**Kick-off: dancing toy robot**

Toy shops want a low-priced robot for children from three years that puts on a show by itself. It is a battery-driven humanoid with a lit propeller on its head. It plays a song, flashes lights in face, hands and propeller, spreads its legs into the splits while its arms rise, sinks down, spins on the spot and stands up again. Plan for 200,000 a year, in two colour schemes from the same tools.

**Targets**
- Standing: at most 240 mm high and 160 mm wide. The propeller's circle is at most 110 mm.
- At most 400 g with cells.
- Power: three AA cells (IEC R6, up to 14.5 x 50.5 mm), 4.5 V.
- Each leg swings out by at least 45 degrees. One dance cycle takes 5 to 8 s, with at least two full turns while the robot is down, at 60 rpm or more. The propeller turns at 600 rpm or more.
- It is used indoors on smooth floors and tables, and should stand on a 10 degree slope whichever way it faces.
- Children will hold the body, force the limbs and stop the propeller. Nothing may break or overheat, and no finger may be hurt.
- EN 71-1, ASTM F963 and IEC 62115 apply. The cells are reached only with a tool, any fastener that shuts them in stays on the toy or its cover when opened, and a cell put in backwards does no harm.

Cost matters most after safety: this is a cheap toy, so every motor, part and assembly step has to earn its place.

We are a toy maker with our own toolroom, moulding hall, pad printing, spray and assembly lines. Our regular suppliers cover springs, pressings, die castings, turned and headed parts, circuit boards, motors, textiles, foam, rubber goods and packaging.

## Design

**What the dance demands**

1. **Load cases.** I size for the full 400 g, or 3.9 N. Four moments matter: pushing the body up out of the splits, a child holding the body, a child holding a limb, and a finger in the propeller.

**Getting down, and round**

2. **Spin on a pedestal, not on driven feet.** Driven feet would need two more motors of about 17 g each, and leads through hips that swing. A pedestal under the pelvis needs one shaft and no wires. It hangs 19.8 mm above the floor while the robot stands.

3. **Leg geometry.** The hips are 56.5 mm up and the legs stand 20 degrees out. Two free acetal rollers at each foot's inner edge let the feet run apart. After 41 degrees of spread the pedestal lands. At the full 50 degrees the rollers hang 6.8 mm clear, so the feet do not drag. A rubber ring of 15.4 mm mean radius grips the floor and passes about 39 mN m (3.9 N x 15.4 mm x 0.65).

**One motor for spin and splits**

4. **One 130-size motor.** A second would add 17 g, a driver and a gear train. The 24 mm gearbox leaves about 16 mm on each side of the waist, which a 15 mm motor would fill without its gears. The price is a fixed link between spin and legs; while the robot stands, the pedestal idles in the air.

5. **Four spur stages of 10:30, module 0.5, give 81:1.** Three stages would need 43-tooth wheels with an 11.1 mm tip radius, but the cell bay's wall is 9.0 mm from the shaft. The 30-tooth wheels reach 7.85 mm. At 8,300 rpm running light, the body spins at 102 rpm. Slipping the clutch takes 40 mN m / 81 / 0.66 = 0.75 mN m at the motor. The motor stalls near 3.4 mN m (4.6 mN m/A x 0.75 A).

6. **A crank moves the limbs.** A reversing motor would need end switches and a two-way driver. A 5 mm crank turns one way, slows at both ends and gives 10 mm of stroke. A 12:36 crown stage and a 10:36 spur stage turn it once in 10.8 spins, or 6.3 s. The pedestal carries the robot for 103 degrees of crank, which is 3.1 turns. The slider works 12 mm levers on the legs (50 degrees) and, through links, 10.5 mm levers on the arms (57 degrees).

**Letting the child win**

7. **Held body: a ratchet clutch.** Six 45 degree teeth under a 7.4 N spring slip at about 40 mN m, which is as much as the floor grip can use. The leg drive branches off ahead of the ratchet, so the legs carry on and the motor does not stall.

8. **Held limb: two springs between yoke and slider.** At lift-off each leg carries 1.96 N, 41 mm out from the hip: 80 mN m, or 6.7 N on its lever and 13.4 N for both. Two springs of 0.83 N/mm, compressed by 9 mm, hold 15 N. Forced to the stop they give up to 34 N, which a held foot feels as 8 N (34 x 12 / 50).

**A lit propeller**

9. **Its own 300-size motor in the head, through 14:46.** A shaft up from the torso would share the neck with the wires and tie the propeller to the dance motor. A current limit replaces a second slip clutch. It caps the torque near 4 mN m, or 0.08 N at the blade tip.

10. **Current through the shaft and a slip ring.** Coin cells in the propeller would avoid the brushes, but they are a swallowing hazard and need a second locked compartment. The shaft is one pole, and a brass ring on the rotor wheel the other. A pull on the propeller brings the wheel's thrust ring against a shelf in the head.

**Cells and wiring**

11. **Three cells upright across the back.** The bay is 44.4 mm wide. Two ribs, about 6 mm apart, flank each plus contact: the pip passes, a flat end does not, so a reversed cell leaves the circuit open. The door's screw is waisted to stay in the door.

12. **Leads.** Those from the torso rise through the neck to keyed sockets on one sound board. Plugs of the same kind are used only where leads may be swapped. The hand wires pass the shoulder pivots with slack, and none enters the legs or pedestal.

**Shells and colour**

13. **Two halves on one seam.** Head, torso, pelvis, arms and legs part on the plane between front and back, so bosses and pivots lie along the mould's opening. Walls are 1.6 mm ABS. Chest ring, collar, ears, belly plate and back wheel are separate pieces moulded in colour, so the second scheme needs only other pellets.

**How it is made**

- ABS: shells, trim, pedestal and gearbox, injection moulded. At this volume steel moulds pay, and shapes need about 1 degree of draft on shells and few slides.
- Acetal: gears, linkage, rollers and propeller bracket, moulded, because they slide on each other or on steel.
- Polycarbonate: visor and propeller. Polystyrene: hand lenses.
- Spin and rotor shafts: headed from wire, with rolled knurls.
- Contacts, slip ring and brushes: stamped strip. Springs: coiled. Grip ring: die-cut rubber.
- Bought: motors, speaker, switch, connectors, LEDs, dowel pins, cells and 40 tapping screws.

**Order of assembly and service**

1. Close the arms round lens and LED, and the legs round hip piece and sole.
2. Press the pedestal on the spin shaft, add spring, clutch and gears, and close the gearbox.
3. Trim the torso front and screw on the pelvis front. Lay in linkage, gearbox and limbs.
4. Close the back, then fit the shoulder caps and collar.
5. Build the propeller drive into the face and set it on the neck. Plug in the leads and close the head round the ears.
6. Load the cells and fit the door.

The body's outer screws enter from behind, the propeller's from below. Service loops let the back of the head lie 60 mm off while plugged in.

**Check against the brief**

- Height 217 mm (limit 240), width 144 mm over the cuffs (160), propeller circle 95.6 mm (110): met.
- Mass: 350 g estimated; to be weighed.
- Three AA cells, 4.5 V: met. The bay's 44.4 mm take 3 x 14.5 = 43.5 mm, and the 54 mm between contacts take 50.5 mm and a spring.
- Leg swing 50 degrees, 45 needed: met.
- Cycle 6.3 s, 3.1 turns down, 102 rpm: worked out running light; to be tested, since a load near the clutch's limit would stretch the cycle to about 8 s. Clutch slip at touchdown, speed under load and the lift out of the splits (13.4 N against 15 N, before friction) are to be tested. Friction at hips and slider may use up that 1.6 N, and has to be worked out before release.
- Propeller: 1,140 rpm unloaded (3,750 x 14/46), about 1,000 expected in use; to be tested.
- 10 degree slope: **missed**. The rollers reach only 15.2 mm fore and aft, and I estimate 6.5 degrees backward. Ten needs about 22 mm. Facing across the slope, the toy would also roll away sideways on its free rollers. Before release each sole needs rubber pads under its toe and a longer heel, outboard of the rollers and reaching 25 mm fore and aft to cover the estimate, which share the load with the rollers only while it stands; their grip, and their drag on the springs as the legs close, are to be tested. They bear only with the legs closed. A crank that stops 30 degrees off its top lowers the slider by 0.67 mm (5 mm x (1 - cos 30)). On levers that reach 9.8 mm sideways there, that leaves the legs about 4 degrees open and lifts a pad 11 mm outboard of the roller by 0.7 mm. Nothing tells the sound board where the crank stands. So two things have to be worked out first: how far the pads stand below the rollers, and how the dance stops with the legs closed. The model still lacks these pads and the longer heel.
- Held body, limbs and propeller: the limits are designed in; to be tested. The crank stage is the weak spot, with an estimated 49 MPa at the tooth root for a moment when a limb is held; repeated holds have still to be checked against acetal's fatigue strength. The propeller has no mechanical slip and relies on its limiter. Finger safety isn't shown yet: the gaps that close between legs and pedestal, and at hips and shoulders, must be compared with a child's finger.
- Tool access: met, a screw shuts the door. Reversed cell: met, the ribs stand 0.75 mm above the plus contact. Retained screw: not shown. Its 2.3 mm thread can't slip through the door's 1.9 mm hole, but could be turned back out through the thread it cut there; it needs a stop against that. Pull, drop, sound-level and heating tests under the standards are to be done.
- Two colour schemes from the same tools: met.
- Cost: not costed; parts, tools and assembly time have to be priced before release.

design.py (build123d, millimetres) builds the pieces and their assembly, and ends with product, the parts list, where each made piece names the folder of its shop programs. Its other words: bodies: what moves as one, the first standing still; joins: how the copies of a body hold; joints: a tree, each at 0 in the pose drawn; loops: pins that close a linkage; couples: gears, screws, belts and cables; springs: their two ends; cables: drawn only; order: each copy with the way it comes from, and how far; show: about six seconds of the product at work; window: a spring in windows of both bodies; yearly: how many are made in a year; spec: the ratings, loads, sizes and flows of such a product; drives: what moves each axis. Part 1 of 4:

FILE: design.py
"""Dancing toy robot: it does the splits, sinks onto its pedestal and spins, with a lit propeller on its head.

The face looks along +y and the robot's right is +x. Shells part on y = 0: side 1 is a front half and -1 a rear half;
hand 1 is the right limb and -1 the left.
"""

import math
from functools import cache

from build123d import *


# Mouldings
WALL = 1.6
THIN = 1.2  # ribs, wells and clear parts
DRAFT = 0.0175  # 1 degree
PIN_DRAFT = 0.011  # 0.6 degrees, in holes for screws and axles
SHUT_OFF = 0.06  # 3.4 degrees, on the edge of a window where the mould's halves shut on each other
CORNER_R, ROOT_R = 0.6, 0.5  # inside corners between walls, and at the roots of ribs
GATE_ROOM = 0.6  # for the stub of a gate
SKIN_LEAN = 0.035  # 2 degrees at the seam of a lofted half
SKIN_RINGS = 22
FAR = 45  # past any skin
SEAM = 0.1

# Screwed joints: 2.3 tapping screws from behind
SCREW_D, PILOT_D, PILOT_DEPTH, CLEAR_D = 2.3, 1.8, 7.5, 2.6
BOSS_D, WELL_D, WELL_FLOOR, SPIGOT = 4.8, 4.8, 2.4, 0.8
LUG, LUG_R, LOOP_R = 1.5, 2.9, 4.1  # a lug lies under a screw; a loop sits on a front boss, between its ribs and the well
SMALL_SCREW_D, SMALL_PILOT_D, SMALL_CLEAR_D = 1.7, 1.3, 1.9
PEG_D, PEG_HOLE_D, PEG_HEAD_D, PEG_HEAD_H = 2.0, 2.1, 3.4, 0.7  # staked
LIP, LIP_T = 1.5, 1.1  # on the seam of a front shell, inside the wall of the rear one
STALK, STALK_D, STALK_HOLE_D = 4, 2.9, 3.0  # glued

# Torso: z, half width, depth behind, depth in front, fullness behind, fullness in front
TORSO = tuple((z, -w, w, -rear, front, n_rear, n_front) for z, w, rear, front, n_rear, n_front in (
    (42.5, 6, 5, 5, 2, 2), (44, 17, 12.5, 13, 2, 2.1), (47.5, 25, 18, 20, 2.2, 2.3), (53, 31, 22.5, 25.5, 2.5, 2.4),
    (62, 35.5, 26, 28.5, 2.7, 2.4), (72, 36.5, 27.5, 29.5, 2.9, 2.5), (80, 35.5, 28, 29.5, 3, 2.6), (90, 32, 28, 29, 3.3, 2.7),
    (100, 30, 28, 28, 3.5, 2.7), (109, 32, 27.5, 26.5, 3.3, 2.7), (117, 33.5, 26.5, 24, 3, 2.6), (124, 33, 24, 20.5, 2.7, 2.5),
    (129, 30.5, 20.5, 17, 2.5, 2.3), (132, 24.5, 17, 13, 2.2, 2.1), (134.5, 13, 9, 7, 2, 2)))
NECK_A, NECK_B, NECK_FOOT, NECK_TOP, NECK_BLEND = 17.5, 15.3, 120, 142, 2
NECK_SLOPE, NECK_FLANGE, NECK_LEDGE = 0.03, 4, (9, 12)  # of its rim; the flange at each side; half width and first y of the head's ledges on the rim
GILLS = ((30.8, 98), (32.3, 91), (34.8, 84))  # crests of the ribs under each arm
GILL_R, GILL_LENGTH = 6, 16
PELVIS_PROUD = 0.4
PELVIS_EDGE = {1: ((0, 51), (11, 52.7), (19.5, 57), (25.5, 62.5), (30, 71), (32.5, 76.5), (35, 79.3), (40, 80.3)),
               -1: ((0, 49.3), (8, 50.3), (16, 53.5), (23.5, 58.5), (29.5, 68.5), (32.5, 75.5), (35, 79.2), (40, 80.3))}
PELVIS_LUGS = {1: ((-8, 57.5), (8, 57.5)), -1: ((-4.5, 55.5), (4.5, 55.5))}
PELVIS_LUG_Y, PELVIS_LUG_T = {1: 21, -1: 17}, 1.4
WAIST_LIP = (81, 100)
DIMPLE, DIMPLE_R = (0, -26, 56.3), 2.6

# Trim
CHEST_Z, CHEST_SEAT_Y, CHEST_SEAT_D, DISC_D = 98.3, 29, 18.4, 15.4
RING_RADII, COIL_RIDGES = (9.5, 11.2, 15.6, 17.3), (12.6, 14.2)  # inner ring, windows, outer ring
STRAP_R, STRAP_WIDTH, STRAP_Y = 19.1, 2.6, 25  # it has this width at that y
STRAP = ((18.2, 103.8), (15.5, 109.3), (12.4, 115.5), (12.2, 121), (14.2, 127), (17.8, 131.2), (21.2, 133.8), (23, 137))
CHEST_PEGS = ((13.4, CHEST_Z, 23.8), (12.1, 118.5, 19))  # x, z and the y of the pad that it is staked on
BELLY_TOP, BELLY_TOP_X, BELLY_PEGS = 72, 16, ((6.5, 68, 25.8),)
DOTS, DOT_D = ((0, 61, 30.1), (12.4, 61.4, 29.1), (-12.4, 61.4, 29.1)), 6.2
COLLAR_A, COLLAR_B, COLLAR_PROUD, COLLAR_TAB_Z = 22.6, 18.4, 1.4, 133.6

# Battery bay for three AA cells (IEC R6, 14.5 x 50.5 at most) and its door
VOLTS, CELL_D, CELL_LENGTH, CELL_PITCH, CELL_Y = 4.5, 14.3, 50.3, 14.8, -17.5
BAY_X, BAY_Z, BAY_FLOOR = 22.2, (64, 119), -10.2
CONTACT_T, CONTACT_H, CONTACT_W, CONTACT_R, BRIDGE_H, TAG_W, TAG_R, TAG_HOLE_D = 0.5, 10.4, 5.6, 0.6, 11, 3.2, 0.3, 1
# Two ribs flank each plus contact and stand 0.75 above it: the pip (5.5 across at most, 1 high at least) goes between them, a flat end (7 at least) does not
POLE_GAP, POLE_RIB_H, POLE_RIB_L = 6, CONTACT_T + 0.75, 8.4
PLUS_SEATS = ((-CELL_PITCH, 0), (0, 1), (CELL_PITCH, 0))  # x, and the end of the bay
TAG_ROOT, TAG_BEND, TAG_BEND_R, TAG_TIP = THIN + SEAM, 90, 0.5, 3.2  # through the bay's floor, then bent over
TAG_LENGTH = TAG_ROOT + math.radians(TAG_BEND) * (TAG_BEND_R + CONTACT_T / 2) + TAG_TIP
CELL_SPRING_D, CELL_SPRING_WIRE, CELL_SPRING_FREE, CELL_SPRING_LENGTH = 4.6, 0.4, 7.2, BAY_Z[1] - BAY_Z[0] - 2 * CONTACT_T - CELL_LENGTH
DOOR_X, DOOR_Z, DOOR_PROUD = 24, (61.8, 123), 0.7
DOOR_BACKING_Y = -14  # the thicker wall under the door's recess runs out here
LATCH_POCKET_D, LATCH_POCKET_DROP = 7.6, 0.7
DOOR_TAB_X, DOOR_TAB_Y, DOOR_SCREW, DOOR_SEAT_Y = 12, -21, (15, 59.3), -20.3
# The door's screw is captive: it cuts through an undersize hole once, and then turns and slides in it by its waist, which is as long as its thread and that floor
DOOR_THREAD, DOOR_WAIST_D, DOOR_HOLE_D = 4.4, 1.6, 1.9
DOOR_WAIST = DOOR_THREAD + THIN
LATCH_X, LATCH_W, LATCH_Z, LATCH_CATCH_Y = -12.5, 7, 57.8, -19
WHEEL_Z, WHEEL_R, WHEEL_FACE, WHEEL_PAD_Y = 99.3, 19.8, -32.5, -25.4
WHEEL_PEGS = ((-7.4, WHEEL_Z + 14.4), (7.4, WHEEL_Z + 14.4), (-7.4, WHEEL_Z - 14.4), (7.4, WHEEL_Z - 14.4))

# Head: x, bottom, top, half depth, fullness
HEAD_HALF = ((0, 135, 194, 32, 2.2), (12, 135.2, 193.5, 31, 2.2), (22, 137, 190, 27.5, 2.15), (30, 140.5, 184.5, 22.5, 2.1),
             (35, 143.5, 179.5, 18, 2), (40, 149, 173, 12, 2))
HEAD = tuple((hand * x, z0, z1, -y, y, n, n) for hand, rows in ((-1, HEAD_HALF[:0:-1]), (1, HEAD_HALF)) for x, z0, z1, y, n in rows)
HEAD_PLANE = Plane((0, 0, 0), x_dir=(0, 0, 1), z_dir=(-1, 0, 0))
HEAD_SCREW_TOP, HEAD_SCREW_LOW = (24, 180.5), (24, 145)
CROWN_X, CROWN_Y, CROWN_PROUD = 17.5, (-24.5, 12), 0.35
VISOR = ((0, 21, 187.3), (12, 21, 186.6), (21, 19, 183.8), (27, 20, 177), (29.3, 23, 163), (28, 21, 151), (24, 18, 144.3), (14, 19, 141), (0, 19, 140.3))
VISOR_Z, VISOR_T, VISOR_APEX_Y = 164, 1.4, -20  # its edge is cut toward this point
MASK_T, EYE_WINDOW, MOUTH_WINDOW = 1, ((3, 156), (20.8, 156), (20.8, 167), (23.3, 171), (23.3, 174), (18, 179.3), (3, 179.3)), (13, 7)  # behind the visor
MASK_GATE_Y = HEAD_HALF[0][3] - VISOR_T - GATE_ROOM  # a flat on the mask's crown, which leaves room for the stub of its gate
FACE_GATE_Y = MASK_GATE_Y - THIN - GATE_ROOM  # the same on the shell behind it
HEAD_GATE, HEAD_GATE_W = 11.5, 4  # the rear shell's gate lies on the seam under the right ear, this far above its middle, at a notch of the front shell
VISOR_PEGS = ((-24, 163, 17.5), (24, 163, 17.5), (0, 180, 21.5))  # x, z and the y of the tip
VISOR_SLOT = 0.6  # the last peg locates the visor; the others have this much more room toward it and away from it
EYE_X, EYE_Z, EYE_R, EYE_SPOKE = 12.8, 164, (2.9, 4.3, 7.4), 1.2  # radii of the pupil and of the ring round it
BROW_Z, BROW_R, BROW_W, BROW_ANGLE, MOUTH_Z, MOUTH = 167.3, 10.3, 2.2, 60, 153.5, (5.8, 5.6)  # the mouth's upper edge; its half width and depth
EAR_AT, EAR_TILT, EAR_R, EAR_H, EAR_DOME_R, EAR_DOME_H = (34.6, 0, 161.3), 4, 18.2, 6, 11, 4.2
EAR_HOOK_X, EAR_HOOK_W = 6, 5
GRILLE_Z, GRILLE_RINGS, GRILLE_D = 170.3, ((6, 6.4, 4.2), (12, 10.8, 8.6)), 1.4  # holes, half width, half height
SPEAKER_Z, SPEAKER_Y, SPEAKER_SCREW_X = 169.2, -22.6, 16.6
KNOB_PLAY = 0.5  # round the knob in its slot, at both ends of the switch's travel
KNOB_Z, KNOB_W, KNOB_H, KNOB_Y, SCOOP = 148.3, 9, 7, -19.6, (25, 9.5, -31)  # scoop: half length, radius, y of its axis

# Boards; sizes in a board's own plane
SOUND_BOARD, SOUND_BOARD_AT = (40, 25, 1.6), (0, -8.5, 155.5)
SOUND_BOARD_HOLES = ((-17, -7.2), (17, -7.2))
# Leads share a kind of plug only where they may be swapped: propeller and face, and the two hands.
SOCKETS = {"cells": (-10.3, -7.6, "XH"), "dance motor": (10.5, -7.6, "PH3"), "right hand": (-15, -1, "ZH"), "propeller": (-7.5, -1, "PH"),
           "face": (0, -1, "PH"), "speaker": (7.5, -1, "PicoBlade"), "left hand": (15, -1, "ZH")}
# JST PH, XH and ZH and Molex PicoBlade: ways, pitch, hole in the board, the socket's size, the height when plugged
CONNECTORS = {"PH": (2, 2, 0.75, (5.9, 4.5, 6), 7.7), "PH3": (3, 2, 0.75, (7.9, 4.5, 6), 7.7), "XH": (2, 2.5, 1, (7.4, 5.75, 7), 9.8),
              "ZH": (2, 1.5, 0.73, (4.5, 3.5, 4.5), 5.6), "PicoBlade": (2, 1.25, 0.5, (4.25, 3.2, 4.2), 5.2)}
SOCKET_FLOOR = 1.2
FACE_BOARD, FACE_BOARD_AT, FACE_BOARD_HOLES, FACE_PADS = (33, 25, 1), (0, 21.2, 163.5), ((0, 5.5), (0, -4.5)), ((7, -10.5), (9.6, -10.5))
MOTOR_PADS = ((-7, -10.8), (-10.2, -10.8))  # on the face board: plus and minus of the propeller's motor
ROTOR_BOARD, ROTOR_BOARD_Z, ROTOR_PAD = (82, 9.6, 0.8), -1.5, (0, 3)
BOARD_CORNER, BOARD_HOLE_D, WIRE_HOLE_D, SWITCH_HOLE_D, WIRE_D = 1.5, 2.5, 0.8, 1.6, 0.9

# Bought parts; a motor: diameter, flats, length, end cap, terminals, boss diameter, boss height, screws
MOTOR_BOSS_D, MOTOR_TAB, MOTOR_SHAFT, PROP_MOTOR_SCREW = 6.1, 0.33, (9, 8), 8.5
DANCE_MOTOR = (20.1, 15.1, 25, 5, 3, MOTOR_BOSS_D, 1.6)  # size 130
PROP_MOTOR = (24.4, 26, 12.3, 2.5, 2.5, 6, 1.2, (-PROP_MOTOR_SCREW, PROP_MOTOR_SCREW))  # size 300
WASHER_T, LED_LEAD_X = 0.5, 1.27
SPEAKER_D = 28  # outside diameter
SPEAKER_H = 5  # depth over all
SPEAKER_RIM = 2  # width of the gasket on the rim
SPEAKER_RIM_H = 0.6  # gasket thickness
SPEAKER_TRAY = 2.6  # basket depth, rim to floor
SPEAKER_FLOOR = 22  # diameter of the basket's floor
SPEAKER_CUP = 13.5  # magnet cup diameter
SPEAKER_VENT = 2.2  # vents in the floor
SPEAKER_CLAMP_Y = SPEAKER_Y + SPEAKER_RIM_H + 0.5  # the back of its steel rim
SLIDE_SWITCH_L = 12.7  # body length along the travel
SLIDE_SWITCH_W = 6.9  # body width
SLIDE_SWITCH_H = 8  # body height, along the lever
SLIDE_SWITCH_TURN = 0  # 0: lever up from the board, 90: lever level with the board
SLIDE_SWITCH_MID = 4.0  # height of the body's middle above the board
SLIDE_SWITCH_LEVER = 4  # how far the lever stands out
SLIDE_SWITCH_LEVER_X = 4  # lever size along the travel
SLIDE_SWITCH_LEVER_Y = 3  # lever size across
SLIDE_SWITCH_TRAVEL = 4  # travel from one position to the next
SLIDE_SWITCH_WAYS = 2  # positions
SLIDE_SWITCH_PINS = [[-4.7, 0], [0, 0], [4.7, 0]]  # pins' places on the board, x and y
SLIDE_SWITCH_PEGS = []  # x of the frame's solder legs, if it has them
SLIDE_SWITCH_PIN = 1.2  # pin width

# Gears
MODULE, PRESSURE_ANGLE, SHIFT, BACKLASH, GEAR_PLAY = 0.5, 20, 0.3, 0.04, 0.1  # the play is that of a gear's bearing, on the diameter
PINION_TEETH, WHEEL_TEETH, SLEEVE_TEETH, CROWN_TEETH, CAM_TEETH = 10, 30, 12, 36, 36
PROP_PINION_TEETH, PROP_WHEEL_TEETH = 14, 46
FACE_WIDTH, PINION_LENGTH, MOTOR_PINION_LENGTH = 2, 6, 4.5
SHAFT_D, AXLE_D, KNURL_PRESS, PRESS, RUN = 3, 2, 0.05, 0.04, 0.2

# Propeller and its drive
PROP_ANGLE, PROP_Z, PROP_TIP, BLADE_W, BLADE_H, HUB_R, HUB_TOP, HUB_LOW = 69, 200, 45, 13, 3, 12.6, 17, -5
BLADE_LOW, HUB_FLOOR, BLADE_STEP = (-4.5, -2.8), 2, (-20, 4, 1.2)  # its underside at the hub and at the tip; end, half width and height of the step on one blade
HUB_SCREW_R, HUB_SCREW_ANGLE, PROP_SCREW_SEAT = 10.6, 128, -3.3
POD_Y, POD_Z, POD_R, POD_LENGTH = 15.6, 9, 2.8, 15
STEM_D, STEM_FOOT, STEM_PLAY, STEM_GRIP, SHELF_Z = 9, 183, 0.5, 7, 184  # the rotor sways 0.2 in its bearing
BRACKET_Z, BRACKET_T, PROP_MOTOR_ANGLE = 172, 1.5, 34
PROP_CENTRES = MODULE * (PROP_PINION_TEETH + PROP_WHEEL_TEETH) / 2
PROP_MOTOR_XY = (PROP_CENTRES * math.cos(math.radians(PROP_MOTOR_ANGLE)), PROP_CENTRES * math.sin(math.radians(PROP_MOTOR_ANGLE)))
PROP_WHEEL_Z, THRUST_R, THRUST_GAP, KEY = 176.5, (4.7, 5.9), 0.3, (2.2, 3.9, 1.2, 1.5)  # the wheel's ring under the shelf; its key: radii, width, depth in the stem
ROTOR_SHAFT_D, ROTOR_SHAFT_Z, ROTOR_SHAFT_TOP, ROTOR_BEARING_Z = 2.5, 161.5, 200.5, (162.7, 176.1)
ROTOR_FLANGE_D, ROTOR_FLANGE_Z, STEM_PRESS = 4, (STEM_FOOT - 1, STEM_FOOT), 0.015  # PC bears little; the knurl grips
SLIP_RING_D, SLIP_RING_BORE, SLIP_RING_T, SLIP_TAG_R, SLIP_TAG_W, SLIP_FORK_R = 21, 13.4, 0.3, 2.6, 2.2, ROTOR_PAD[1] + WIRE_D / 2
BRUSH_EYE_R, BRUSH_HOLE_D, BRUSH_PRELOAD, BRUSH_TAG = 2.5, 2.4, 10, (1.8, 4.4)  # the width and the reach of its solder tag
BRUSH_KEY = (4, 1, 0.8)  # the fins that clock a brush: reach, thickness, height
BRUSH_X, BRUSH_T, BRUSH_W, BRUSH_FLAT, BRUSH_TIP, BRUSH_BEND, BRUSH_R, BRUSH_SWING = -17, 0.3, 2.4, 13.5, 3.4, 20, 1, -31
BRUSH_RISE = (BRUSH_R + BRUSH_T) * (1 - math.cos(math.radians(BRUSH_BEND))) + BRUSH_TIP * math.sin(math.radians(BRUSH_BEND)) + BRUSH_T * math.cos(math.radians(BRUSH_BEND))
BRUSH_SEATS = (ROTOR_SHAFT_Z - BRUSH_RISE + BRUSH_T, PROP_WHEEL_Z + FACE_WIDTH + SLIP_RING_T + BRUSH_RISE - BRUSH_T)

# Shoulders and arms; an arm hangs along its own -z
SHOULDER, ARM_ANGLE, SHOULDER_FLAT, SHOULDER_FLAT_Z = (34.5, 117.5), 29.5, 31, (101, 135)
CAP_R, CAP_Y, CAP_H, CAP_SEAT_T, CAP_BOSS_D, SHOULDER_POST_D = 12.6, 4.7, 10, 2, 8.6, 6.4
ARM_HEAD_R, ARM_HEAD_Y = 12.5, 4.4
ARM_NOTCH_ANGLE, ARM_STOP_ANGLE, ARM_STOP_R, ARM_STOP_W = 108, 143, 16, 5.5  # on the rim of its head
ARM = ((9.6, -7), (8, -16), (9.6, -26), (13.4, -39), (14.6, -47), (13.6, -52.4))  # radius, z
DROP_ANGLES = (-48, 0, 48)
ELBOW_Z, ARM_SCREW_Z, LED_Z, LENS_Z, LENS_R, LENS_H = -27, -39, -47.2, -49.8, 11.2, 12.4

# Hips and legs; a leg hangs along its own -z: z, inner, outer, behind, in front, fullness behind and in front
HIP, LEG_ANGLE = (27.5, 56.5), 20
HIP_R, HIP_DRUM_Y, CHEEK_Y, HIP_DOME_Y, HIP_DOME_H, HIP_OPENING = 12.4, 5.4, (5.6, 7.6), 7.9, 11.3, (15.5, 71.3)
CHEEK_TOOTH_ANGLE = 48
HIP_POST_D = {1: 5.2, -1: 7.4}
LEG = ((-59, -16, 22, -19.5, 20, 4.2, 4.2), (-48, -16, 21, -19, 19.5, 4.2, 4.2), (-38, -15.5, 20.5, -18.2, 18.6, 3.6, 3.6),
       (-25, -14.5, 20, -17.5, 18.5, 2.7, 2.8), (-14, -13, 17, -16, 17, 2.5, 2.6), (-6, -11, 15, -13.5, 14, 2.4, 2.4), (2, -9.5, 14, -10, 10, 2.4, 2.4))
LEG_SCREWS, KNEE_GROOVE_Z, KNEE_GROOVE_R, KNEE_GROOVE_DEPTH = ((9.5, -14), (-7.4, -28.3)), -24.3, 2, 0.7
KNEE, KNEE_W, KNEE_H, KNEE_FLOOR, KNEE_TOP, KNEE_R = (2.7, -25.6), 28, 18, 11, 21.4, 16.5
KNEE_TONGUE_W = 4  # carries the pad's gate through the floor of its pocket
SOLE_PLACE, SOLE_EYE = Location((2.7, 0, -51), (0, 12, 0)), (10.3, 9.4)
SOLE_LOOP, SOLE_RIB, SOLE_WEB = 5, 1.3, 6  # toe and heel each hang on both lower screws of the leg, by loops of this length
HEM = {1: ((-26, 3), (-17, 3), (-11, 3.6), (-5, 4.9), (1, 5.4), (8, 4.8), (13, 3.6), (17, 2.1), (20, 1.6), (26, 1.5)),  # x and z on the sole
       -1: ((-26, 3), (-17, 3), (-11, 3.1), (-5, 3.5), (1, 3.7), (8, 3.4), (13, 2.7), (17, 1.9), (20, 1.6), (26, 1.5))}
BEAD_R, BEAD_PROUD = 3, 0.6  # along the hem and round the knee
SOLE = {1: ((-1, -15.1, 18.4, -7.85, 6.4, 2.7, 2.7), (8, -14.7, 17.8, -7.6, 6.15, 2.7, 2.7), (16, -14.1, 16, -7.35, 5.9, 2.6, 2.6),
            (22, -12.2, 12.8, -7.05, 4.6, 2.4, 2.4), (26, -8.5, 8.5, -6.2, 2.2, 2.2, 2.2), (28, -3.5, 3.5, -4.2, -0.4, 2, 2)),
        -1: ((-1, -15.1, 18.4, -7.85, 6.4, 2.7, 2.7), (8, -14.7, 18, -7.6, 5.9, 2.7, 2.7), (15, -14.1, 16.6, -7.35, 5, 2.7, 2.7),
             (19, -12.6, 14, -7.1, 3.8, 2.6, 2.6), (21.5, -9, 10, -6.2, 1.9, 2.4, 2.4), (22.7, -4, 5, -4.2, -0.4, 2, 2))}
SOLE_TIP = {1: (28.35, -0.5, 0.5, -2.6, -2, 2, 2), -1: (23, -0.1, 1.1, -2.6, -2, 2, 2)}
ROLLER, ROLLER_R, ROLLER_Y, ROLLER_W, ROLLER_RIBS, ROLLER_AXLE = (-8, -0.37), 8, 11.8, 3.4, 40, 30
ROLLER_WEB = 1.4

# Pedestal
PEDESTAL_Z, PEDESTAL_R, PEDESTAL_TOP, PEDESTAL_STEM_R, GRIP_T, GRIP_D = 20.8, 17.5, 41.8, 4, 1, (27.5, 34)
BELL = ((15.2, 22.2), (13.2, 31), (7.8, 39.6))

# Gearbox; its halves part on x = 0, where all of its axles lie
CASE_X, CASE_WALL, CASE_REAR, CASE_FRONT, CASE_BULGE, CASE_FOOT, CASE_TOP = 12, 1.3, -8.9, 12, 19.8, 46, 136.2
CASE_SCREWS, CASE_DOWELS = ((8.6, 49.5), (-5.5, 64.5), (10.6, 120)), ((16.4, 84), (16.4, 96))
WING_Y, WING_SCREWS, NOSE_D, NOSE_Z = 4.4, ((15.4, 111), (24.6, 76)), 7, 42
LAY_Y = MODULE * (PINION_TEETH + WHEEL_TEETH) / 2
CROWN_Z, CROWN_RIM, CROWN_BACK, CAM_Y, CAM_DRUM_D = 59.5, (8.7, 9.9), 5, 7.2, 14.4
CROWN_TEETH_Y, CROWN_JOURNAL_D, CROWN_FLOAT, STUB_D = (2.6, 3.75), 6.6, 0.05, 3
CAM_Z = CROWN_Z + MODULE * (PINION_TEETH + CAM_TEETH) / 2
SHAFT_Z, SHAFT_STEP_Z, SHAFT_TOP, DISC_SEAT_D = 28, 88.8, 99.2, 2.5
FLANGE_D, FLANGE_Z, LEDGE_T = 5.2, (57.6, 59.4), 2.4  # on the spin shaft: it seats the clutch spring, and hangs on a ledge of the case
# The clutch wheel is loose on the shaft and drives the legs itself; only the pedestal lies behind the ratchet, so the legs go on when that slips.
CLUTCH_WHEEL_Z, CLUTCH_TEETH, CLUTCH_R, CLUTCH_TOOTH, SLEEVE_R, SLEEVE_PINION_LENGTH = 83.6, 6, 4.5, 0.6, 3.7, 4.5
CLUTCH_SPRING_D, CLUTCH_SPRING_WIRE, CLUTCH_SPRING_LENGTH, CLUTCH_SPRING_FREE = 4.6, 0.5, 8, 13.8
SLEEVE_Z, DISC_Z = FLANGE_Z[1] + CLUTCH_SPRING_LENGTH, CLUTCH_WHEEL_Z + FACE_WIDTH
CLUTCH_H = SHAFT_STEP_Z - DISC_Z
CLUTCH_ROOM = 1.8  # in the case under the clutch wheel, which sinks by the height of its teeth when it slips
GEAR_Z = (94.6, 89, 83.2)  # the three double gears, from the motor on
LAY_AXLE_Z, LAY_AXLE_LENGTH, MOTOR_Z = 81.9, 24, 109.7

# Linkage: the crank lowers yoke and slider by 10, which spreads the legs by 50 degrees and the arms by 57
CRANK, CRANK_PIN_D, LEVER_PIN_D, LEVER_BOSS_D, LINK_PIN_D, LINK_EYE_R = 5, 3.6, 3.4, 5, 3.2, 2.9
SLIDER_Y, SLIDER_T, LINK_Y, LINK_T, LINK_FOOT = 12.3, 2, 4.7, 2, (17, 96)
YOKE_Y, YOKE_T = SLIDER_Y + SLIDER_T + RUN, 2.8
OVERLOAD_D, OVERLOAD_WIRE, OVERLOAD_LENGTH, OVERLOAD_FREE, OVERLOAD_AT = 5.4, 0.6, 23, 32, (LINK_FOOT[0], YOKE_Y - RUN / 2, 78)
TROUGH_R, TROUGH_Z = OVERLOAD_D / 2 + RUN + THIN, (OVERLOAD_AT[2] - WALL, OVERLOAD_AT[2] + OVERLOAD_LENGTH + WALL)
PRONG_X, WINDOW_W, LEAD_IN = 21.8, OVERLOAD_D - 0.6, 0.6  # the springs snap in through the yoke's windows, once its hooks hold the slider
HOOK_Z, HOOK_LAP, YOKE_GUIDE_X = (90, 94), 0.9, 13.2
HIP_LEVER, HIP_LEVER_ANGLE, ARM_LEVER = 12, 35, 10.5
HIP_PIN = (HIP[0] - HIP_LEVER * math.cos(math.radians(HIP_LEVER_ANGLE)), HIP[1] + HIP_LEVER * math.sin(math.radians(HIP_LEVER_ANGLE)))
ARM_LEVER_ANGLE = math.degrees(math.asin(CRANK / ARM_LEVER))
ARM_PIN = (SHOULDER[0] - ARM_LEVER * math.cos(math.radians(ARM_LEVER_ANGLE)), SHOULDER[1] + CRANK)
LINK_LENGTH = math.dist(LINK_FOOT, ARM_PIN)
SPIN_RATIO = (WHEEL_TEETH / PINION_TEETH) ** 4
CAM_RATIO = CROWN_TEETH / SLEEVE_TEETH * CAM_TEETH / PINION_TEETH

ON = (Align.CENTER, Align.CENTER, Align.MIN)
UNDER = (Align.CENTER, Align.CENTER, Align.MAX)
CUT, KEEP = Mode.SUBTRACT, Mode.INTERSECT


# ---------------------------------------------------------------- shapes that the pieces share

def polar(radius, angle):
    return radius * math.cos(math.radians(angle)), radius * math.sin(math.radians(angle))


def both(*places):
    """Each place, and its mirror image across x = 0."""
    return [(hand * x, *rest) for x, *rest in places for hand in (1, -1)]


def pin(x, z, y0, y1, d, draft=DRAFT):
    """A round along y that is d across at y0 and widens toward y1."""
    plane, length = Plane((x, y0, z), x_dir=(0.6, 0, 0.8), z_dir=(0, y1 - y0, 0)), abs(y1 - y0)
    return Solid.make_cone(d / 2, d / 2 + draft * length, length, plane) if draft else Solid.make_cylinder(d / 2, length, plane)


def bar(xs, zs, y0, y1, draft=DRAFT):
    """A block along y that spans xs and zs at y0 and widens toward y1."""
    (x0, x1), (z0, z1), grow = sorted(xs), sorted(zs), draft * (y1 - y0)
    if y1 < y0:
        x0, x1, z0, z1 = x0 + grow, x1 - grow, z0 + grow, z1 - grow
    return Solid.make_wedge(x1 - x0, abs(y1 - y0), z1 - z0, -grow, -grow, x1 - x0 + grow, z1 - z0 + grow, Plane((x0, min(y0, y1), z0)))


def stud(d, z0, z1, draft=DRAFT):
    """A round along z that is d across at z0 and widens toward z1."""
    return Rot(90, 0, 0) * pin(0, 0, z0, z1, d, draft)


def post(xs, ys, z0, z1, draft=DRAFT):
    """A block along z that spans xs and ys at z0 and widens toward z1."""
    return Rot(90, 0, 0) * bar(xs, [-y for y in ys], z0, z1, draft)


def pilot(x, z, mouth, floor):
    """A hole along y for a tapping screw, which has its size 3 under the mouth."""
    way = math.copysign(1, mouth - floor)
    return pin(x, z, floor, mouth + way, PILOT_D - 2 * PIN_DRAFT * (abs(mouth - floor) - 3), PIN_DRAFT)


def prism(outline, y0, y1, draft=0.0):
    """An outline in x and z, drawn along y; with draft it narrows toward y1."""
    faces = [Plane.XZ.offset(-y0) * face for face in outline.faces()]
    if draft:
        faces = [face if face.normal_at().Y * (y1 - y0) > 0 else -face for face in faces]
        return Compound([Solid.extrude_taper(face, (0, y1 - y0, 0), math.degrees(math.atan(draft))) for face in faces])
    return Compound([Solid.extrude(face, (0, y1 - y0, 0)) for face in faces])


def beyond(side, y=0.0):
    """All that lies past the seam of the half on that side."""
    return bar((-99, 99), (-99, 240), y, y - side * 2 * FAR, 0)


def rounded(rooms, radius, along=()):
    """The rooms of a half with their edges rounded, but for the seam: all of them, or those along the given ribs."""
    chosen = lambda edge: abs(edge.center().Y) > SEAM and (not along or any(rib.distance_to(edge @ 0.5) < SEAM for rib in along))
    return [room.fillet(radius, room.edges().filter_by(chosen)) for room in rooms]


def turned(*profile):
    """A round piece about z from points (r, z); the points of a list lie on a curve."""
    with BuildPart() as body:
        with BuildSketch(Plane.XZ):
            with BuildLine():
                runs = [p if isinstance(p, list) else [p] for p in profile]
                for run, following in zip(runs, runs[1:] + runs[:1]):
                    if len(run) > 1:
                        Spline(*ThreePointArc(*run, mode=Mode.PRIVATE).positions([k / 6 for k in range(7)]) if len(run) == 3 else run)
                    if run[-1] != following[0]:
                        Line(run[-1], following[0])
            make_face()
        revolve(axis=Axis.Z)
    return body.part


def dome(radius, height, skirt=0.0):
    """Half an ellipsoid on z = 0, with a drafted skirt below it."""
    curve = [(radius * c, height * s) for c, s in (polar(1, a) for a in range(2, 90, 11))] + [(0, height)]
    return turned((0, -skirt), (radius + DRAFT * skirt, -skirt), curve)


def spindle(radius, half_length):
    """An ellipsoid about z."""
    with BuildPart() as body:
        with BuildSketch(Plane.XZ):
            Ellipse(radius, half_length)
            Rectangle(radius + 1, 2 * half_length + 2, align=(Align.MIN, Align.CENTER), mode=KEEP)
        revolve(axis=Axis.Z)
    return body.part


def facing(x, y, z, side):
    """A place whose z points out of the half on that side."""
    return Plane((x, y, z), x_dir=(1, 0, 0), z_dir=(0, side, 0)).location


def blend(rows, count):
    """Rows at even steps on smooth curves through the given ones, which never overshoot them."""
    steps = [math.hypot(b[0] - a[0], max(abs(v - u) for u, v in zip(a[1:5], b[1:5]))) for a, b in zip(rows, rows[1:])]
    rates = [[(v - u) / h for u, v in zip(a, b)] for a, b, h in zip(rows, rows[1:], steps)]
    slopes = [rates[0], *([2 * p * q / (p + q) if p * q > 0 else 0 for p, q in zip(a, b)] for a, b in zip(rates, rates[1:])), rates[-1]]
    out = []
    for i in range(count):
        s, k = i * sum(steps) / (count - 1), 0
        while k < len(steps) - 1 and s > steps[k]:
            s, k = s - steps[k], k + 1
        t, h = s / steps[k], steps[k]
        out.append([(1 + 2 * t) * (1 - t) ** 2 * a + t * (1 - t) ** 2 * h * p + t * t * (3 - 2 * t) * b + t * t * (t - 1) * h * q
                    for a, b, p, q in zip(rows[k], rows[k + 1], slopes[k], slopes[k + 1])])
    return out


def on_row(row, angle, side):
    """A point of the section (z, x0, x1, y0, y1, n behind, n in front); n is 2 for an ellipse and more for a fuller one. A half leans in by its draft."""
    z, x0, x1, y0, y1, n_rear, n_front = row
    c, s = math.cos(math.radians(angle)), math.sin(math.radians(angle))
    n = n_rear if side < 0 else n_front
    r = (abs(c) ** n + abs(s) ** n) ** (-1 / n)
    if not side:
        return Vector((x0 + x1) / 2 + (x1 - x0) / 2 * r * c, (y0 + y1) / 2 + (y1 - y0) / 2 * r * s, z)
    y = (y0 if side < 0 else y1) * r * s
    return Vector((x0 + x1) / 2 + ((x1 - x0) / 2 - SKIN_LEAN * y * side) * r * c, y, z)


@cache
def skin(rows, side, depth=0.0):
    """The solid that lies depth under a lofted skin: its front (side 1) or rear half (-1), which runs a little past y = 0, or all of it (0)."""
    rings, wires = blend(rows, SKIN_RINGS), []
    angles = range(-15, 196, 15) if side else range(0, 360, 15)
    for k, row in enumerate(rings):
        points = []
        for a in angles:
            around = on_row(row, a + 1, side) - on_row(row, a - 1, side)
            along = on_row(rings[min(k + 1, SKIN_RINGS - 1)], a, side) - on_row(rings[max(k - 1, 0)], a, side)
            points.append(on_row(row, a, side) - around.cross(along).normalized() * (depth * (side or 1)))
        if k in (0, SKIN_RINGS - 1):
            level = sum(p.Z for p in points) / len(points)
            points = [Vector(p.X, p.Y, level) for p in points]
        curve = Edge.make_spline(points, periodic=not side, parameters=list(range(len(points) + (not side))))
        wires.append(Wire([curve, Edge.make_line(points[-1], points[0])] if side else [curve]))
    return Solid.make_loft(wires)


def on_skin(rows, side, z, angle, depth=0.0):
    """The point at that height and angle which lies depth under a lofted half."""
    rings = blend(rows, 4 * SKIN_RINGS)
    low, high = next(pair for pair in zip(rings, rings[1:]) if pair[1][0] >= z)
    row = [u + (v - u) * (z - low[0]) / (high[0] - low[0]) for u, v in zip(low, high)]
    around = on_row(row, angle + 1, side) - on_row(row, angle - 1, side)
    return on_row(row, angle, side) - around.cross(Vector(0, 0, side)).normalized() * depth


def cord(points, radius):
    """A round bead along a curve through the points."""
    path = Edge.make_spline(points)
    return Solid.sweep(Face(Wire.make_circle(radius, Plane(path @ 0, z_dir=path % 0))), path)


def lip(rows, angle, span):
    """A lip along one seam (angle 0 or 180) of a lofted front half, over a span of its rows: the root that grows from the wall, and the tongue."""
    seam = Edge.make_spline([on_row(row, angle, 1) for row in blend(rows, SKIN_RINGS) if span[0] - 6 < row[0] < span[1] + 6])
    steps = [k / 60 for k in range(61) if span[0] < (seam @ (k / 60)).Z < span[1]][::2]

    def strip(y, outer, inner):
        edges = [Edge.make_spline([seam @ t + (seam % t).cross(Vector(0, depth * polar(1, angle)[0], 0)) + Vector(0, y, 0) for t in steps], parameters=steps) for depth in (outer, inner)]
        return Wire([*edges, *(Edge.make_line(edges[0] @ end, edges[1] @ end) for end in (0, 1))])

    inner = WALL + SEAM + LIP_T
    return (Solid.make_loft([strip(0, 0.5, inner), strip(16, 0.5, inner + 16 * DRAFT)], ruled=True),
            Solid.make_loft([strip(0, WALL + SEAM, inner), strip(-LIP, WALL + 3 * SEAM, inner - DRAFT)], ruled=True))


def well(x, z, gap=0.0, depth=0.0):
    """The counterbore for a screw in a rear half; gap leaves room for loops at the seam."""
    return pin(x, z, -gap - WELL_FLOOR * (1 - depth / WALL), -FAR, WELL_D + 2 * depth * THIN / WALL)


def boss(x, z, gap=0.0, end=FAR):
    """A boss in a front half, from its seat in the well to y = end; ribs back the loops that lie in the gap."""
    shank = pin(x, z, -gap - SPIGOT, end, BOSS_D)
    ribs = [bar((x - a, x + a), (z - b, z + b), gap, end, PIN_DRAFT) for a, b in ((LOOP_R - 0.4, 0.5), (0.5, LOOP_R - 0.4)) if 0 < gap < end]
    return shank.fuse(*ribs) if ribs else shank


def loop_hole(x, z, side, gap):
    """Fits that boss, in front of the seam or behind it."""
    return pin(x, z, -gap - 1, gap + 1, BOSS_D + SEAM + 2 * DRAFT * (SPIGOT + gap + gap * (side > 0)), 0)


def screw_hole(x, z, side, gap=0.0, depth=PILOT_DEPTH):
    """The pilot hole in a front boss, or the clearance hole and the seat for that boss in a rear well."""
    seat = -gap - SPIGOT
    if side > 0:
        return pilot(x, z, seat, seat + depth).fuse(pin(x, z, seat + 0.4, seat - 0.1, PILOT_D - 0.1, 0.7))
    return pin(x, z, 1, -gap - WELL_FLOOR - 0.5, CLEAR_D, 0).fuse(pin(x, z, seat, 0.1 - gap, BOSS_D + 0.1, 0.2))


def peg(x, z, root, pad, staked):
    """A peg from inside a trim piece through its pad, with the head that staking forms, or with the stock for it."""
    way = math.copysign(1, pad - root)
    if staked:
        return pin(x, z, pad, root, PEG_D).fuse(pin(x, z, pad, pad + way * PEG_HEAD_H, PEG_HEAD_D, 0))
    stock = PEG_HEAD_H * (PEG_HEAD_D / PEG_D) ** 2
    return pin(x, z, pad + way * stock, root, PEG_D - 2 * DRAFT * stock)


# ---------------------------------------------------------------- head

def head_skin(side, depth=0.0):
    return HEAD_PLANE * skin(HEAD, side, depth)


def ear_place(hand):
    """On the side of the head, z outward and x upward."""
    out, up = polar(1, -EAR_TILT), polar(1, 90 - EAR_TILT)
    return Plane((hand * EAR_AT[0], 0, EAR_AT[2]), x_dir=(hand * up[0], 0, up[1]), z_dir=(hand * out[0], 0, out[1])).location


def gate_flat(y):
    """All of the face that lies before that y."""
    return pin(0, VISOR_Z, y, FAR, FAR)


def visor_cone(grow=0.0):
    """Cuts the visor's edge about square to the skin."""
    ring, sections = [*VISOR, *((-x, y, z) for x, y, z in VISOR[-2:0:-1])], []
    for level in (10, 36):
        rays = [Vector(x, 0, z - VISOR_Z) * ((level - VISOR_APEX_Y) / (y - VISOR_APEX_Y)) for x, y, z in ring]
        points = [Vector(0, level, VISOR_Z) + ray + ray.normalized() * grow for ray in rays]
        sections.append(Wire([Edge.make_spline(points, periodic=True, parameters=list(range(len(points) + 1)))]))
    return Solid.make_loft(sections, ruled=True)


def neck(grow=0.0, top=NECK_TOP + 2):
    with BuildPart() as tube:
        with BuildSketch(Plane.XY.offset(NECK_FOOT)):
            Ellipse(NECK_A + grow, NECK_B + grow)
        extrude(amount=top - NECK_FOOT)
    return tube.part


@cache
def head_form(side, depth):
    """Half of the head as a solid, depth under its surface."""
    with BuildPart() as form:
        add(head_skin(side, depth))
        for hand in (1, -1):
            add(ear_place(hand) * bar((-30, 30), (-depth, 15), 0, side * FAR).fuse(bar((-30, 30), (-depth, 15), 0, -side * FAR)), mode=CUT)
            if depth == WALL:  # inside the ear's seat
                fillet([edge for edge in form.edges(Select.LAST).filter_by(GeomType.BSPLINE) if side * (edge @ 0.5).Y > WALL], WALL)
        if side > 0:
            add(visor_cone(1.3 * SEAM + depth).cut(head_skin(1, VISOR_T + MASK_T + SEAM + depth * THIN / WALL)), mode=CUT)
            add(gate_flat(FACE_GATE_Y - depth * THIN / WALL), mode=CUT)
        else:
            length, radius, y = SCOOP
            add(Location((0, y, KNOB_Z - 0.5), (0, 90, -90)) * spindle(radius + depth, length + depth), mode=CUT)
            add([well(x, z, LUG, depth) for x, z in both(HEAD_SCREW_TOP, HEAD_SCREW_LOW)], mode=CUT)
    return form.part


def head_ways(side):
    """For the neck, the rotor's stem and the hooks of each ear."""
    x, y = EAR_HOOK_X + 0.15, EAR_HOOK_W / 2 + 0.15
    windows = [ear_place(hand) * bar((-x, x), (-3, 3), -hand * side * y, hand * side * y, SHUT_OFF) for hand in (1, -1)]
    return [neck(0.2), Pos(0, 0, STEM_FOOT) * Solid.make_cylinder(STEM_D / 2 + STEM_PLAY, 15), *windows]


def head_shell(side, inside):
    """What both head shells have: the crown panel, the hollow less what stands inside, and the ways for neck, ears and rotor."""
    (ledge_x, ledge_y), cheek = NECK_LEDGE, STEM_D / 2 + STEM_PLAY + 0.8
    rim = NECK_TOP - NECK_SLOPE * ledge_y
    ledge = bar((-ledge_x, ledge_x), (rim + SEAM / 2, rim + LUG), side * ledge_y, side * FAR, NECK_SLOPE)  # lies on the neck's rim
    # The shelf hangs from the crown by two cheeks. It catches the stem when the propeller is knocked, and the rotor wheel when it is pulled
    shelf = bar((-cheek - THIN, cheek + THIN), (SHELF_Z, SHELF_Z + WALL), 0, side * FAR, PIN_DRAFT)
    cheeks = [bar((hand * cheek, hand * (cheek + THIN)), (SHELF_Z + THIN, PROP_Z), 0, side * FAR, PIN_DRAFT) for hand in (1, -1)]
    with BuildPart() as panel:
        with BuildSketch(Plane.XY.offset(VISOR_Z)):
            with Locations((0, sum(CROWN_Y) / 2)):
                RectangleRounded(2 * CROWN_X, CROWN_Y[1] - CROWN_Y[0], 9)
        extrude(amount=FAR)
        add(head_skin(side, -CROWN_PROUD), mode=KEEP)
        add(head_skin(side, WALL / 4), mode=CUT)
    with BuildPart() as shell:
        add([head_form(side, 0), panel.part])
        add(beyond(side), mode=CUT)
        add(head_form(side, WALL).cut(shelf.fuse(*cheeks), ledge, *inside), mode=CUT)
        add([way.cut(ledge) for way in head_ways(side)], mode=CUT)
        if side > 0:
            add([boss(x, z, LUG, 0) for x, z in both(HEAD_SCREW_TOP, HEAD_SCREW_LOW)])
        add([screw_hole(x, z, side, LUG, 12) for x, z in both(HEAD_SCREW_TOP, HEAD_SCREW_LOW)], mode=CUT)
    return shell.part


def board_place(at):
    """An upright board whose parts look forward."""
    return Plane(at, x_dir=(-1, 0, 0), z_dir=(0, 1, 0)).location


def on_board(at, places):
    return [(at[0] - u, at[2] + v) for u, v in places]


def face_openings():
    """The light shines through these: two eyes, each a pupil in a ring of four segments, their brows and the mouth."""
    pupil, ring_in, ring_out = EYE_R
    with BuildSketch() as face:
        with Locations(*both((EYE_X, EYE_Z))):
            Circle(ring_out)
            Circle(ring_in, mode=CUT)
            with PolarLocations(0, 2, angular_range=180):
                Rectangle(2 * ring_out + 1, EYE_SPOKE, mode=CUT)
            Circle(pupil)
        for x, z in both((EYE_X, BROW_Z)):
            SlotArc(Pos(x, z) * Edge.make_circle(BROW_R, start_angle=90 - BROW_ANGLE, end_angle=90 + BROW_ANGLE), BROW_W)
        with BuildSketch() as mouth:
            with Locations((0, MOUTH_Z)):
                Ellipse(*MOUTH)
                Rectangle(20, 10, align=(Align.CENTER, Align.MIN), mode=CUT)
            fillet(mouth.vertices().group_by(Axis.Y)[-1], 1.2)
    return face.sketch


def visor_peg_holes(d):
    """A round hole for the upper peg, and for each of the others a slot that points at it."""
    *outer, (x0, z0, y0) = VISOR_PEGS
    holes = [pin(x0, z0, y0 - 1, FAR, d - 2 * DRAFT)]
    for x, z, y in outer:
        with BuildSketch() as slot:
            with Locations((x, z)):
                SlotCenterToCenter(VISOR_SLOT, d - 2 * DRAFT, rotation=math.degrees(math.atan2(z0 - z, x0 - x)))
        holes.append(prism(slot.sketch, y - 1, FAR, -DRAFT))
    return holes


def head_gate_room(z0, z1):
    """Across the seam under the right ear, from z0 to z1 out of its seat."""
    return ear_place(1) * Solid.make_box(HEAD_GATE_W, 2 * GATE_ROOM, z1 - z0, Plane((HEAD_GATE - HEAD_GATE_W / 2, -GATE_ROOM, z0)))


def make_head_front():
    board_y, board_screws = FACE_BOARD_AT[1] + FACE_BOARD[2], on_board(FACE_BOARD_AT, FACE_BOARD_HOLES)
    root, tongue = (HEAD_PLANE * part for part in lip(HEAD, 0, (-33, 33)))
    with BuildSketch() as windows:
        for hand in (1, -1):
            Polygon(*[(hand * x, z) for x, z in EYE_WINDOW][::hand], align=None)
        with Locations((0, MOUTH_Z - MOUTH[1] / 2)):
            Rectangle(*MOUTH_WINDOW)
        fillet(windows.vertices(), 1)
    with BuildPart() as shell:
        add(head_shell(1, [root, *(boss(x, z, LUG) for x, z in both(HEAD_SCREW_TOP, HEAD_SCREW_LOW)), *(pin(x, z, board_y, FAR, BOSS_D) for x, z in board_screws)]))
        add(tongue.cut(bar((-8, 8), (SHELF_Z, PROP_Z), -3, 1, 0)))
        add(prism(windows.sketch, 19.5, FAR), mode=CUT)
        add(head_gate_room(-2 * WALL, WALL), mode=CUT)
        add(visor_peg_holes(PEG_HOLE_D), mode=CUT)
        add([pilot(x, z, board_y, FACE_GATE_Y + SEAM) for x, z in board_screws], mode=CUT)
    return shell.part

def make_head_rear():
    board_y, board_screws = SOUND_BOARD_AT[1], on_board(SOUND_BOARD_AT, SOUND_BOARD_HOLES)
    rim_y, speaker_screws = SPEAKER_CLAMP_Y, both((SPEAKER_SCREW_X, SPEAKER_Z))
    with BuildPart() as seat:  # ring for the speaker's rim
        add(pin(0, SPEAKER_Z, rim_y, -FAR, SPEAKER_D + 2.4))
        add([pin(x, z, rim_y, -FAR, BOSS_D) for x, z in speaker_screws])
        add([pin(0, SPEAKER_Z, SPEAKER_Y, 0, SPEAKER_D + 0.2), pin(0, SPEAKER_Z, -33, 0, SPEAKER_D - 3.2)], mode=CUT)
    with BuildSketch() as openings:
        with Locations(*((a * polar(1, 360 * k / n)[1], GRILLE_Z + b * polar(1, 360 * k / n)[0]) for n, a, b in GRILLE_RINGS for k in range(n))):
            Circle(GRILLE_D / 2)
        with Locations((0, KNOB_Z)):
            SlotOverall(KNOB_W + SLIDE_SWITCH_TRAVEL + 2 * KNOB_PLAY, KNOB_H + 2 * KNOB_PLAY)
    with BuildPart() as shell:
        add(head_shell(-1, [seat.part, *(pin(x, z, board_y, -FAR, BOSS_D) for x, z in board_screws)]))
        add(prism(openings.sketch, -19.8, -FAR), mode=CUT)
        add(pin(0, GRILLE_Z, -17, -FAR, GRILLE_D + 0.4, 0).cut(head_skin(-1, 0.4)), mode=CUT)  # a dimple amid the holes
        add([pilot(x, z, board_y, board_y - 11) for x, z in board_screws], mode=CUT)
        add([pilot(x, z, rim_y, rim_y - 6) for x, z in speaker_screws], mode=CUT)
    return shell.part


def make_visor():
    """Smoked, so that it is black until the face lights; its inside is frosted, and spreads the light."""
    with BuildPart() as visor:
        add(head_skin(1))
        add(visor_cone(), mode=KEEP)
        add(head_skin(1, VISOR_T).cut(*(pin(x, z, y, FAR, PEG_D) for x, z, y in VISOR_PEGS)), mode=CUT)
    return visor.part


def make_face_mask():
    """Opaque, and trapped behind the visor on its pegs: the white shell alone would glow all over."""
    with BuildPart() as mask:
        add(head_skin(1, VISOR_T + SEAM / 2))
        add(visor_cone(-SEAM), mode=KEEP)
        add(head_skin(1, VISOR_T + SEAM / 2 + MASK_T).cut(gate_flat(MASK_GATE_Y - THIN)), mode=CUT)
        add([prism(face_openings(), 19.5, FAR), gate_flat(MASK_GATE_Y), *visor_peg_holes(PEG_D + RUN)], mode=CUT)
    return mask.part


def ear_form(depth):
    r, h = EAR_R - depth, EAR_H - depth
    return turned((0, -depth), (r, -depth), [(r, 0.8), ((r + EAR_DOME_R) / 2 + 0.3 - depth / 3, (h + 0.8) / 2 + 0.7), (EAR_DOME_R + 0.2 - depth / 2, h)], (0, h))


def ear_windows(floor):
    """Ways for the steel that forms the top of each hook."""
    return [post((hand * EAR_HOOK_X, hand * (EAR_HOOK_X + 2.6)), (-EAR_HOOK_W / 2 - 0.5, EAR_HOOK_W / 2 + 0.5), floor, 9, SHUT_OFF) for hand in (1, -1)]


def make_ear_ring():
    with BuildPart() as ring:
        add(ear_form(0))
        add(ear_form(WALL), mode=CUT)
        with BuildPart(mode=CUT):  # three panel lines
            with PolarLocations(EAR_DOME_R + 6, 3):
                Box(12, 0.6, 20)
            add(ear_form(0.3), mode=CUT)
        add([post((hand * (EAR_HOOK_X - 1.5), hand * (EAR_HOOK_X + 2)), (-EAR_HOOK_W / 2, EAR_HOOK_W / 2), -WALL - 1.5, EAR_H - 1) for hand in (1, -1)])  # hooks
        add(stud(5.4, 1.5, EAR_H - 1))
        add([*ear_windows(-WALL - 0.15), stud(STALK_HOLE_D - 2 * DRAFT, EAR_H - STALK - 1, EAR_H + 1)], mode=CUT)
    return ring.part


def make_ear_dome():
    r, h = EAR_DOME_R, EAR_DOME_H
    with BuildPart() as cap:
        add(turned((0, 0), (r, 0), [(r, 0.7), (r * 0.55, h - 0.95), (0, h)]))
        add(turned((1.6, 0), (r - 1.6, 0), [(r - 1.6, 0.3), (r * 0.5, h - 2.4), (1.7, h - 1.7)]), mode=CUT)
        add(stud(STALK_D, -STALK, 0))
        with Locations((0, 0, h + 2.5)):
            with PolarLocations(6.3, 3):
                Sphere(3.9, rotation=(90, 0, 90), mode=CUT)  # dimples
    return cap.part


def make_switch_knob():
    with BuildPart() as knob:
        with BuildSketch():
            SlotOverall(KNOB_W + 2 * SLIDE_SWITCH_TRAVEL + 4 * KNOB_PLAY, KNOB_H + 4 * KNOB_PLAY)
        extrude(amount=-THIN)
        with BuildSketch():
            SlotOverall(KNOB_W, KNOB_H)
        extrude(amount=5.6, taper=1)
        fillet(knob.edges().group_by(Axis.Z)[-1], 2.8)
        with Locations(*((x, 0, 5.3) for x in (-1.4, 0, 1.4))):
            Box(0.5, KNOB_H, 1, align=ON, mode=CUT)  # grip
        with Locations((0, 0, 1.1)):
            Box(SLIDE_SWITCH_LEVER_X - PRESS, SLIDE_SWITCH_LEVER_Y - PRESS, 3, align=UNDER, mode=CUT)  # takes the switch's lever
        Cylinder(1.3, 3.6, align=ON, mode=CUT)
    return knob.part


# ---------------------------------------------------------------- torso

def pelvis_outline(side, lift=0.0):
    edge = [(x, z + lift) for x, z in PELVIS_EDGE[side]]
    edge = [(-x, z) for x, z in edge[:0:-1]] + edge
    with BuildSketch() as outline:
        with BuildLine():
            Spline(*edge)
            Polyline(edge[-1], (FAR, edge[-1][1]), (FAR, 35), (-FAR, 35), (-FAR, edge[0][1]), edge[0])
        make_face()
    return outline.sketch


def pelvis_reach(side):
    """All that lies under the pelvis's drafted edge."""
    sections = [Plane.XZ.offset(-side * y) * pelvis_outline(side, -PIN_DRAFT * y).wire() for y in (-2, FAR)]
    return Solid.make_loft(sections, ruled=True)


def door_outline(grow=0.0):
    with BuildSketch() as outline:
        with Locations((0, sum(DOOR_Z) / 2)):
            RectangleRounded(2 * (DOOR_X + grow), DOOR_Z[1] - DOOR_Z[0] + 2 * grow, 1.5 + grow)
    return outline.sketch


def arm_ways(side):
    """Room for the arms' heads between the two torso shells."""
    return [*(bar((hand * (SHOULDER_FLAT - 2), hand * 80), (SHOULDER[1] - CAP_R - 0.4, NECK_TOP - 6), side * CAP_Y, -side, SHUT_OFF) for hand in (1, -1)),
            *(pin(x, z, side * CAP_Y, -side, 2 * ARM_HEAD_R + 0.6, SHUT_OFF) for x, z in both(SHOULDER))]


def neck_blend():
    """The neck flares into the chest."""
    rings = [(NECK_TOP - 7.5, -0.1, -0.1), (NECK_TOP - 9, 0.1, 0.25), (NECK_TOP - 10.5, 0.6, 1), (NECK_TOP - 12.5, 1, NECK_BLEND), (NECK_TOP - 16, 1, NECK_BLEND + 1)]
    return Solid.make_loft([Wire.make_ellipse(NECK_A + a, NECK_B + b, Plane.XY.offset(z)) for z, a, b in rings])


def bay(grow):
    """The room for the cells, with round corners."""
    with BuildPart() as room:
        add(bar((-BAY_X - grow, BAY_X + grow), (BAY_Z[0] - grow, BAY_Z[1] + grow), BAY_FLOOR + grow, -FAR))
        fillet(room.edges() - room.faces().sort_by(Axis.Y)[0].edges(), CORNER_R + grow)
    return room.part


def latch_pocket(grow, draft=DRAFT):
    return pin(LATCH_X, LATCH_Z - LATCH_POCKET_DROP, LATCH_CATCH_Y - THIN + grow, -FAR, LATCH_POCKET_D + 2 * grow, draft)


@cache
def torso_form(side, depth):
    """Half of the torso as a solid, depth under its surface."""
    thin = depth * THIN / WALL
    with BuildPart() as form:
        add([skin(TORSO, side, depth), neck(-depth, NECK_TOP + 2 + depth)])
        if side > 0 and not depth:
            add(neck_blend())
        for hand in (1, -1):
            add(bar((hand * (SHOULDER_FLAT - depth), hand * 50), SHOULDER_FLAT_Z, -side * 10, side * FAR, DRAFT), mode=CUT)  # flat for the shoulder cap
            if side > 0 and depth == WALL:  # inside it
                fillet([edge for edge in form.edges(Select.LAST).filter_by(GeomType.BSPLINE) if (edge @ 0.5).Y > WALL and (edge @ 0.5).Z > SHOULDER_FLAT_Z[0] + WALL], WALL / 2)
        if side < 0:
            recess = bar((-FAR, FAR), (DOOR_Z[0] - RUN - thin, NECK_TOP), DOOR_BACKING_Y, -FAR, 0) if depth == WALL else prism(door_outline(RUN + thin), -12, -FAR)
            add(recess.cut(skin(TORSO, -1, DOOR_PROUD + SEAM + thin)), mode=CUT)
            add(bay(thin), mode=CUT)
            if depth == WALL:  # where the bay's walls meet the shell
                fillet(form.edges(Select.LAST).filter_by(GeomType.BSPLINE), CORNER_R)
            add([pin(*DOOR_SCREW, DOOR_SEAT_Y + thin, -FAR, 7.1 + 2 * thin), latch_pocket(thin)], mode=CUT)
            add([pin(x, z, thin - CAP_Y - LUG, -FAR, CAP_BOSS_D + 2 * (RUN + thin)) for x, z in both(SHOULDER)], mode=CUT)  # scallop for the cap's boss
            add(facing(*DIMPLE, -1) * Rot(90, 0, 0) * Solid.make_sphere(DIMPLE_R + thin), mode=CUT)
    return form.part


def torso_shell(side, hollow, outside=()):
    """What both torso shells have: the hollow less what stands inside, the neck with its lugs, the shoulder posts and the edge to the pelvis."""
    lug_y = side * PELVIS_LUG_Y[side]
    with BuildSketch() as neck_loops:  # on the head's lower bosses
        for hand in (1, -1):
            (x, z), inner = HEAD_SCREW_LOW, NECK_A - WALL + SEAM
            corners = ((inner, NECK_TOP - 4.2), (NECK_A + 2, NECK_TOP - 3.6), (x + 1.2, z - LOOP_R + 0.3), (x - 2, z + LOOP_R - 0.7), (inner, NECK_TOP + 1))
            Polygon(*[(hand * u, v) for u, v in corners][::hand], align=None)
        with Locations(*both(HEAD_SCREW_LOW)):
            Circle(LOOP_R)
    with BuildPart() as flange:  # braces the loops
        with BuildSketch(Plane.XY.offset(NECK_TOP - 3)):
            Ellipse(NECK_A + NECK_FLANGE, NECK_B - 0.5)
        extrude(amount=5)
        add(bar((-30, 30), (NECK_TOP - WALL, NECK_TOP + 3), -side, side * 20, -PIN_DRAFT), mode=KEEP)
    with BuildPart() as shell:
        add([torso_form(side, 0), flange.part, *outside])
        add([Location((x - math.copysign(GILL_R, x), 0, z), (90, 0, 180 * (x > 0))) * spindle(GILL_R, GILL_LENGTH) for x, z in both(*GILLS)])
        add([beyond(side), bar((-30, 30), (NECK_TOP, NECK_TOP + 9), 0, side * 20, NECK_SLOPE)], mode=CUT)
        add(hollow.cut(*(pin(x, z, lug_y, side * FAR, BOSS_D) for x, z in PELVIS_LUGS[side])), mode=CUT)
        add(prism(pelvis_outline(side, SEAM), -FAR, FAR), mode=CUT)
        add([pilot(x, z, lug_y, lug_y + side * 5.1) for x, z in PELVIS_LUGS[side]], mode=CUT)
        add(prism(neck_loops.sketch, 0, side * LUG))
        add([*arm_ways(side), *(loop_hole(x, z, side, LUG) for x, z in both(HEAD_SCREW_LOW))], mode=CUT)
        for hand in (1, -1):
            x, z = hand * SHOULDER[0], SHOULDER[1]
            lug = pin(x, z, side * (CAP_Y + LUG), side * CAP_Y, 2 * CAP_R - 4.4) & bar((hand * (SHOULDER_FLAT - 1), hand * 50), (100, 135), -9, 9, 0)
            add([lug, pin(x, z, 0, side * CAP_Y, SHOULDER_POST_D)])
            add(pin(x, z, -THIN, 0, SHOULDER_POST_D - 2 + SEAM * (side < 0)), mode=Mode.ADD if side > 0 else CUT)  # spigot and its seat
            add(pin(x, z, side * 9, -side * 2, CLEAR_D - 0.1, PIN_DRAFT), mode=CUT)
    return shell.part
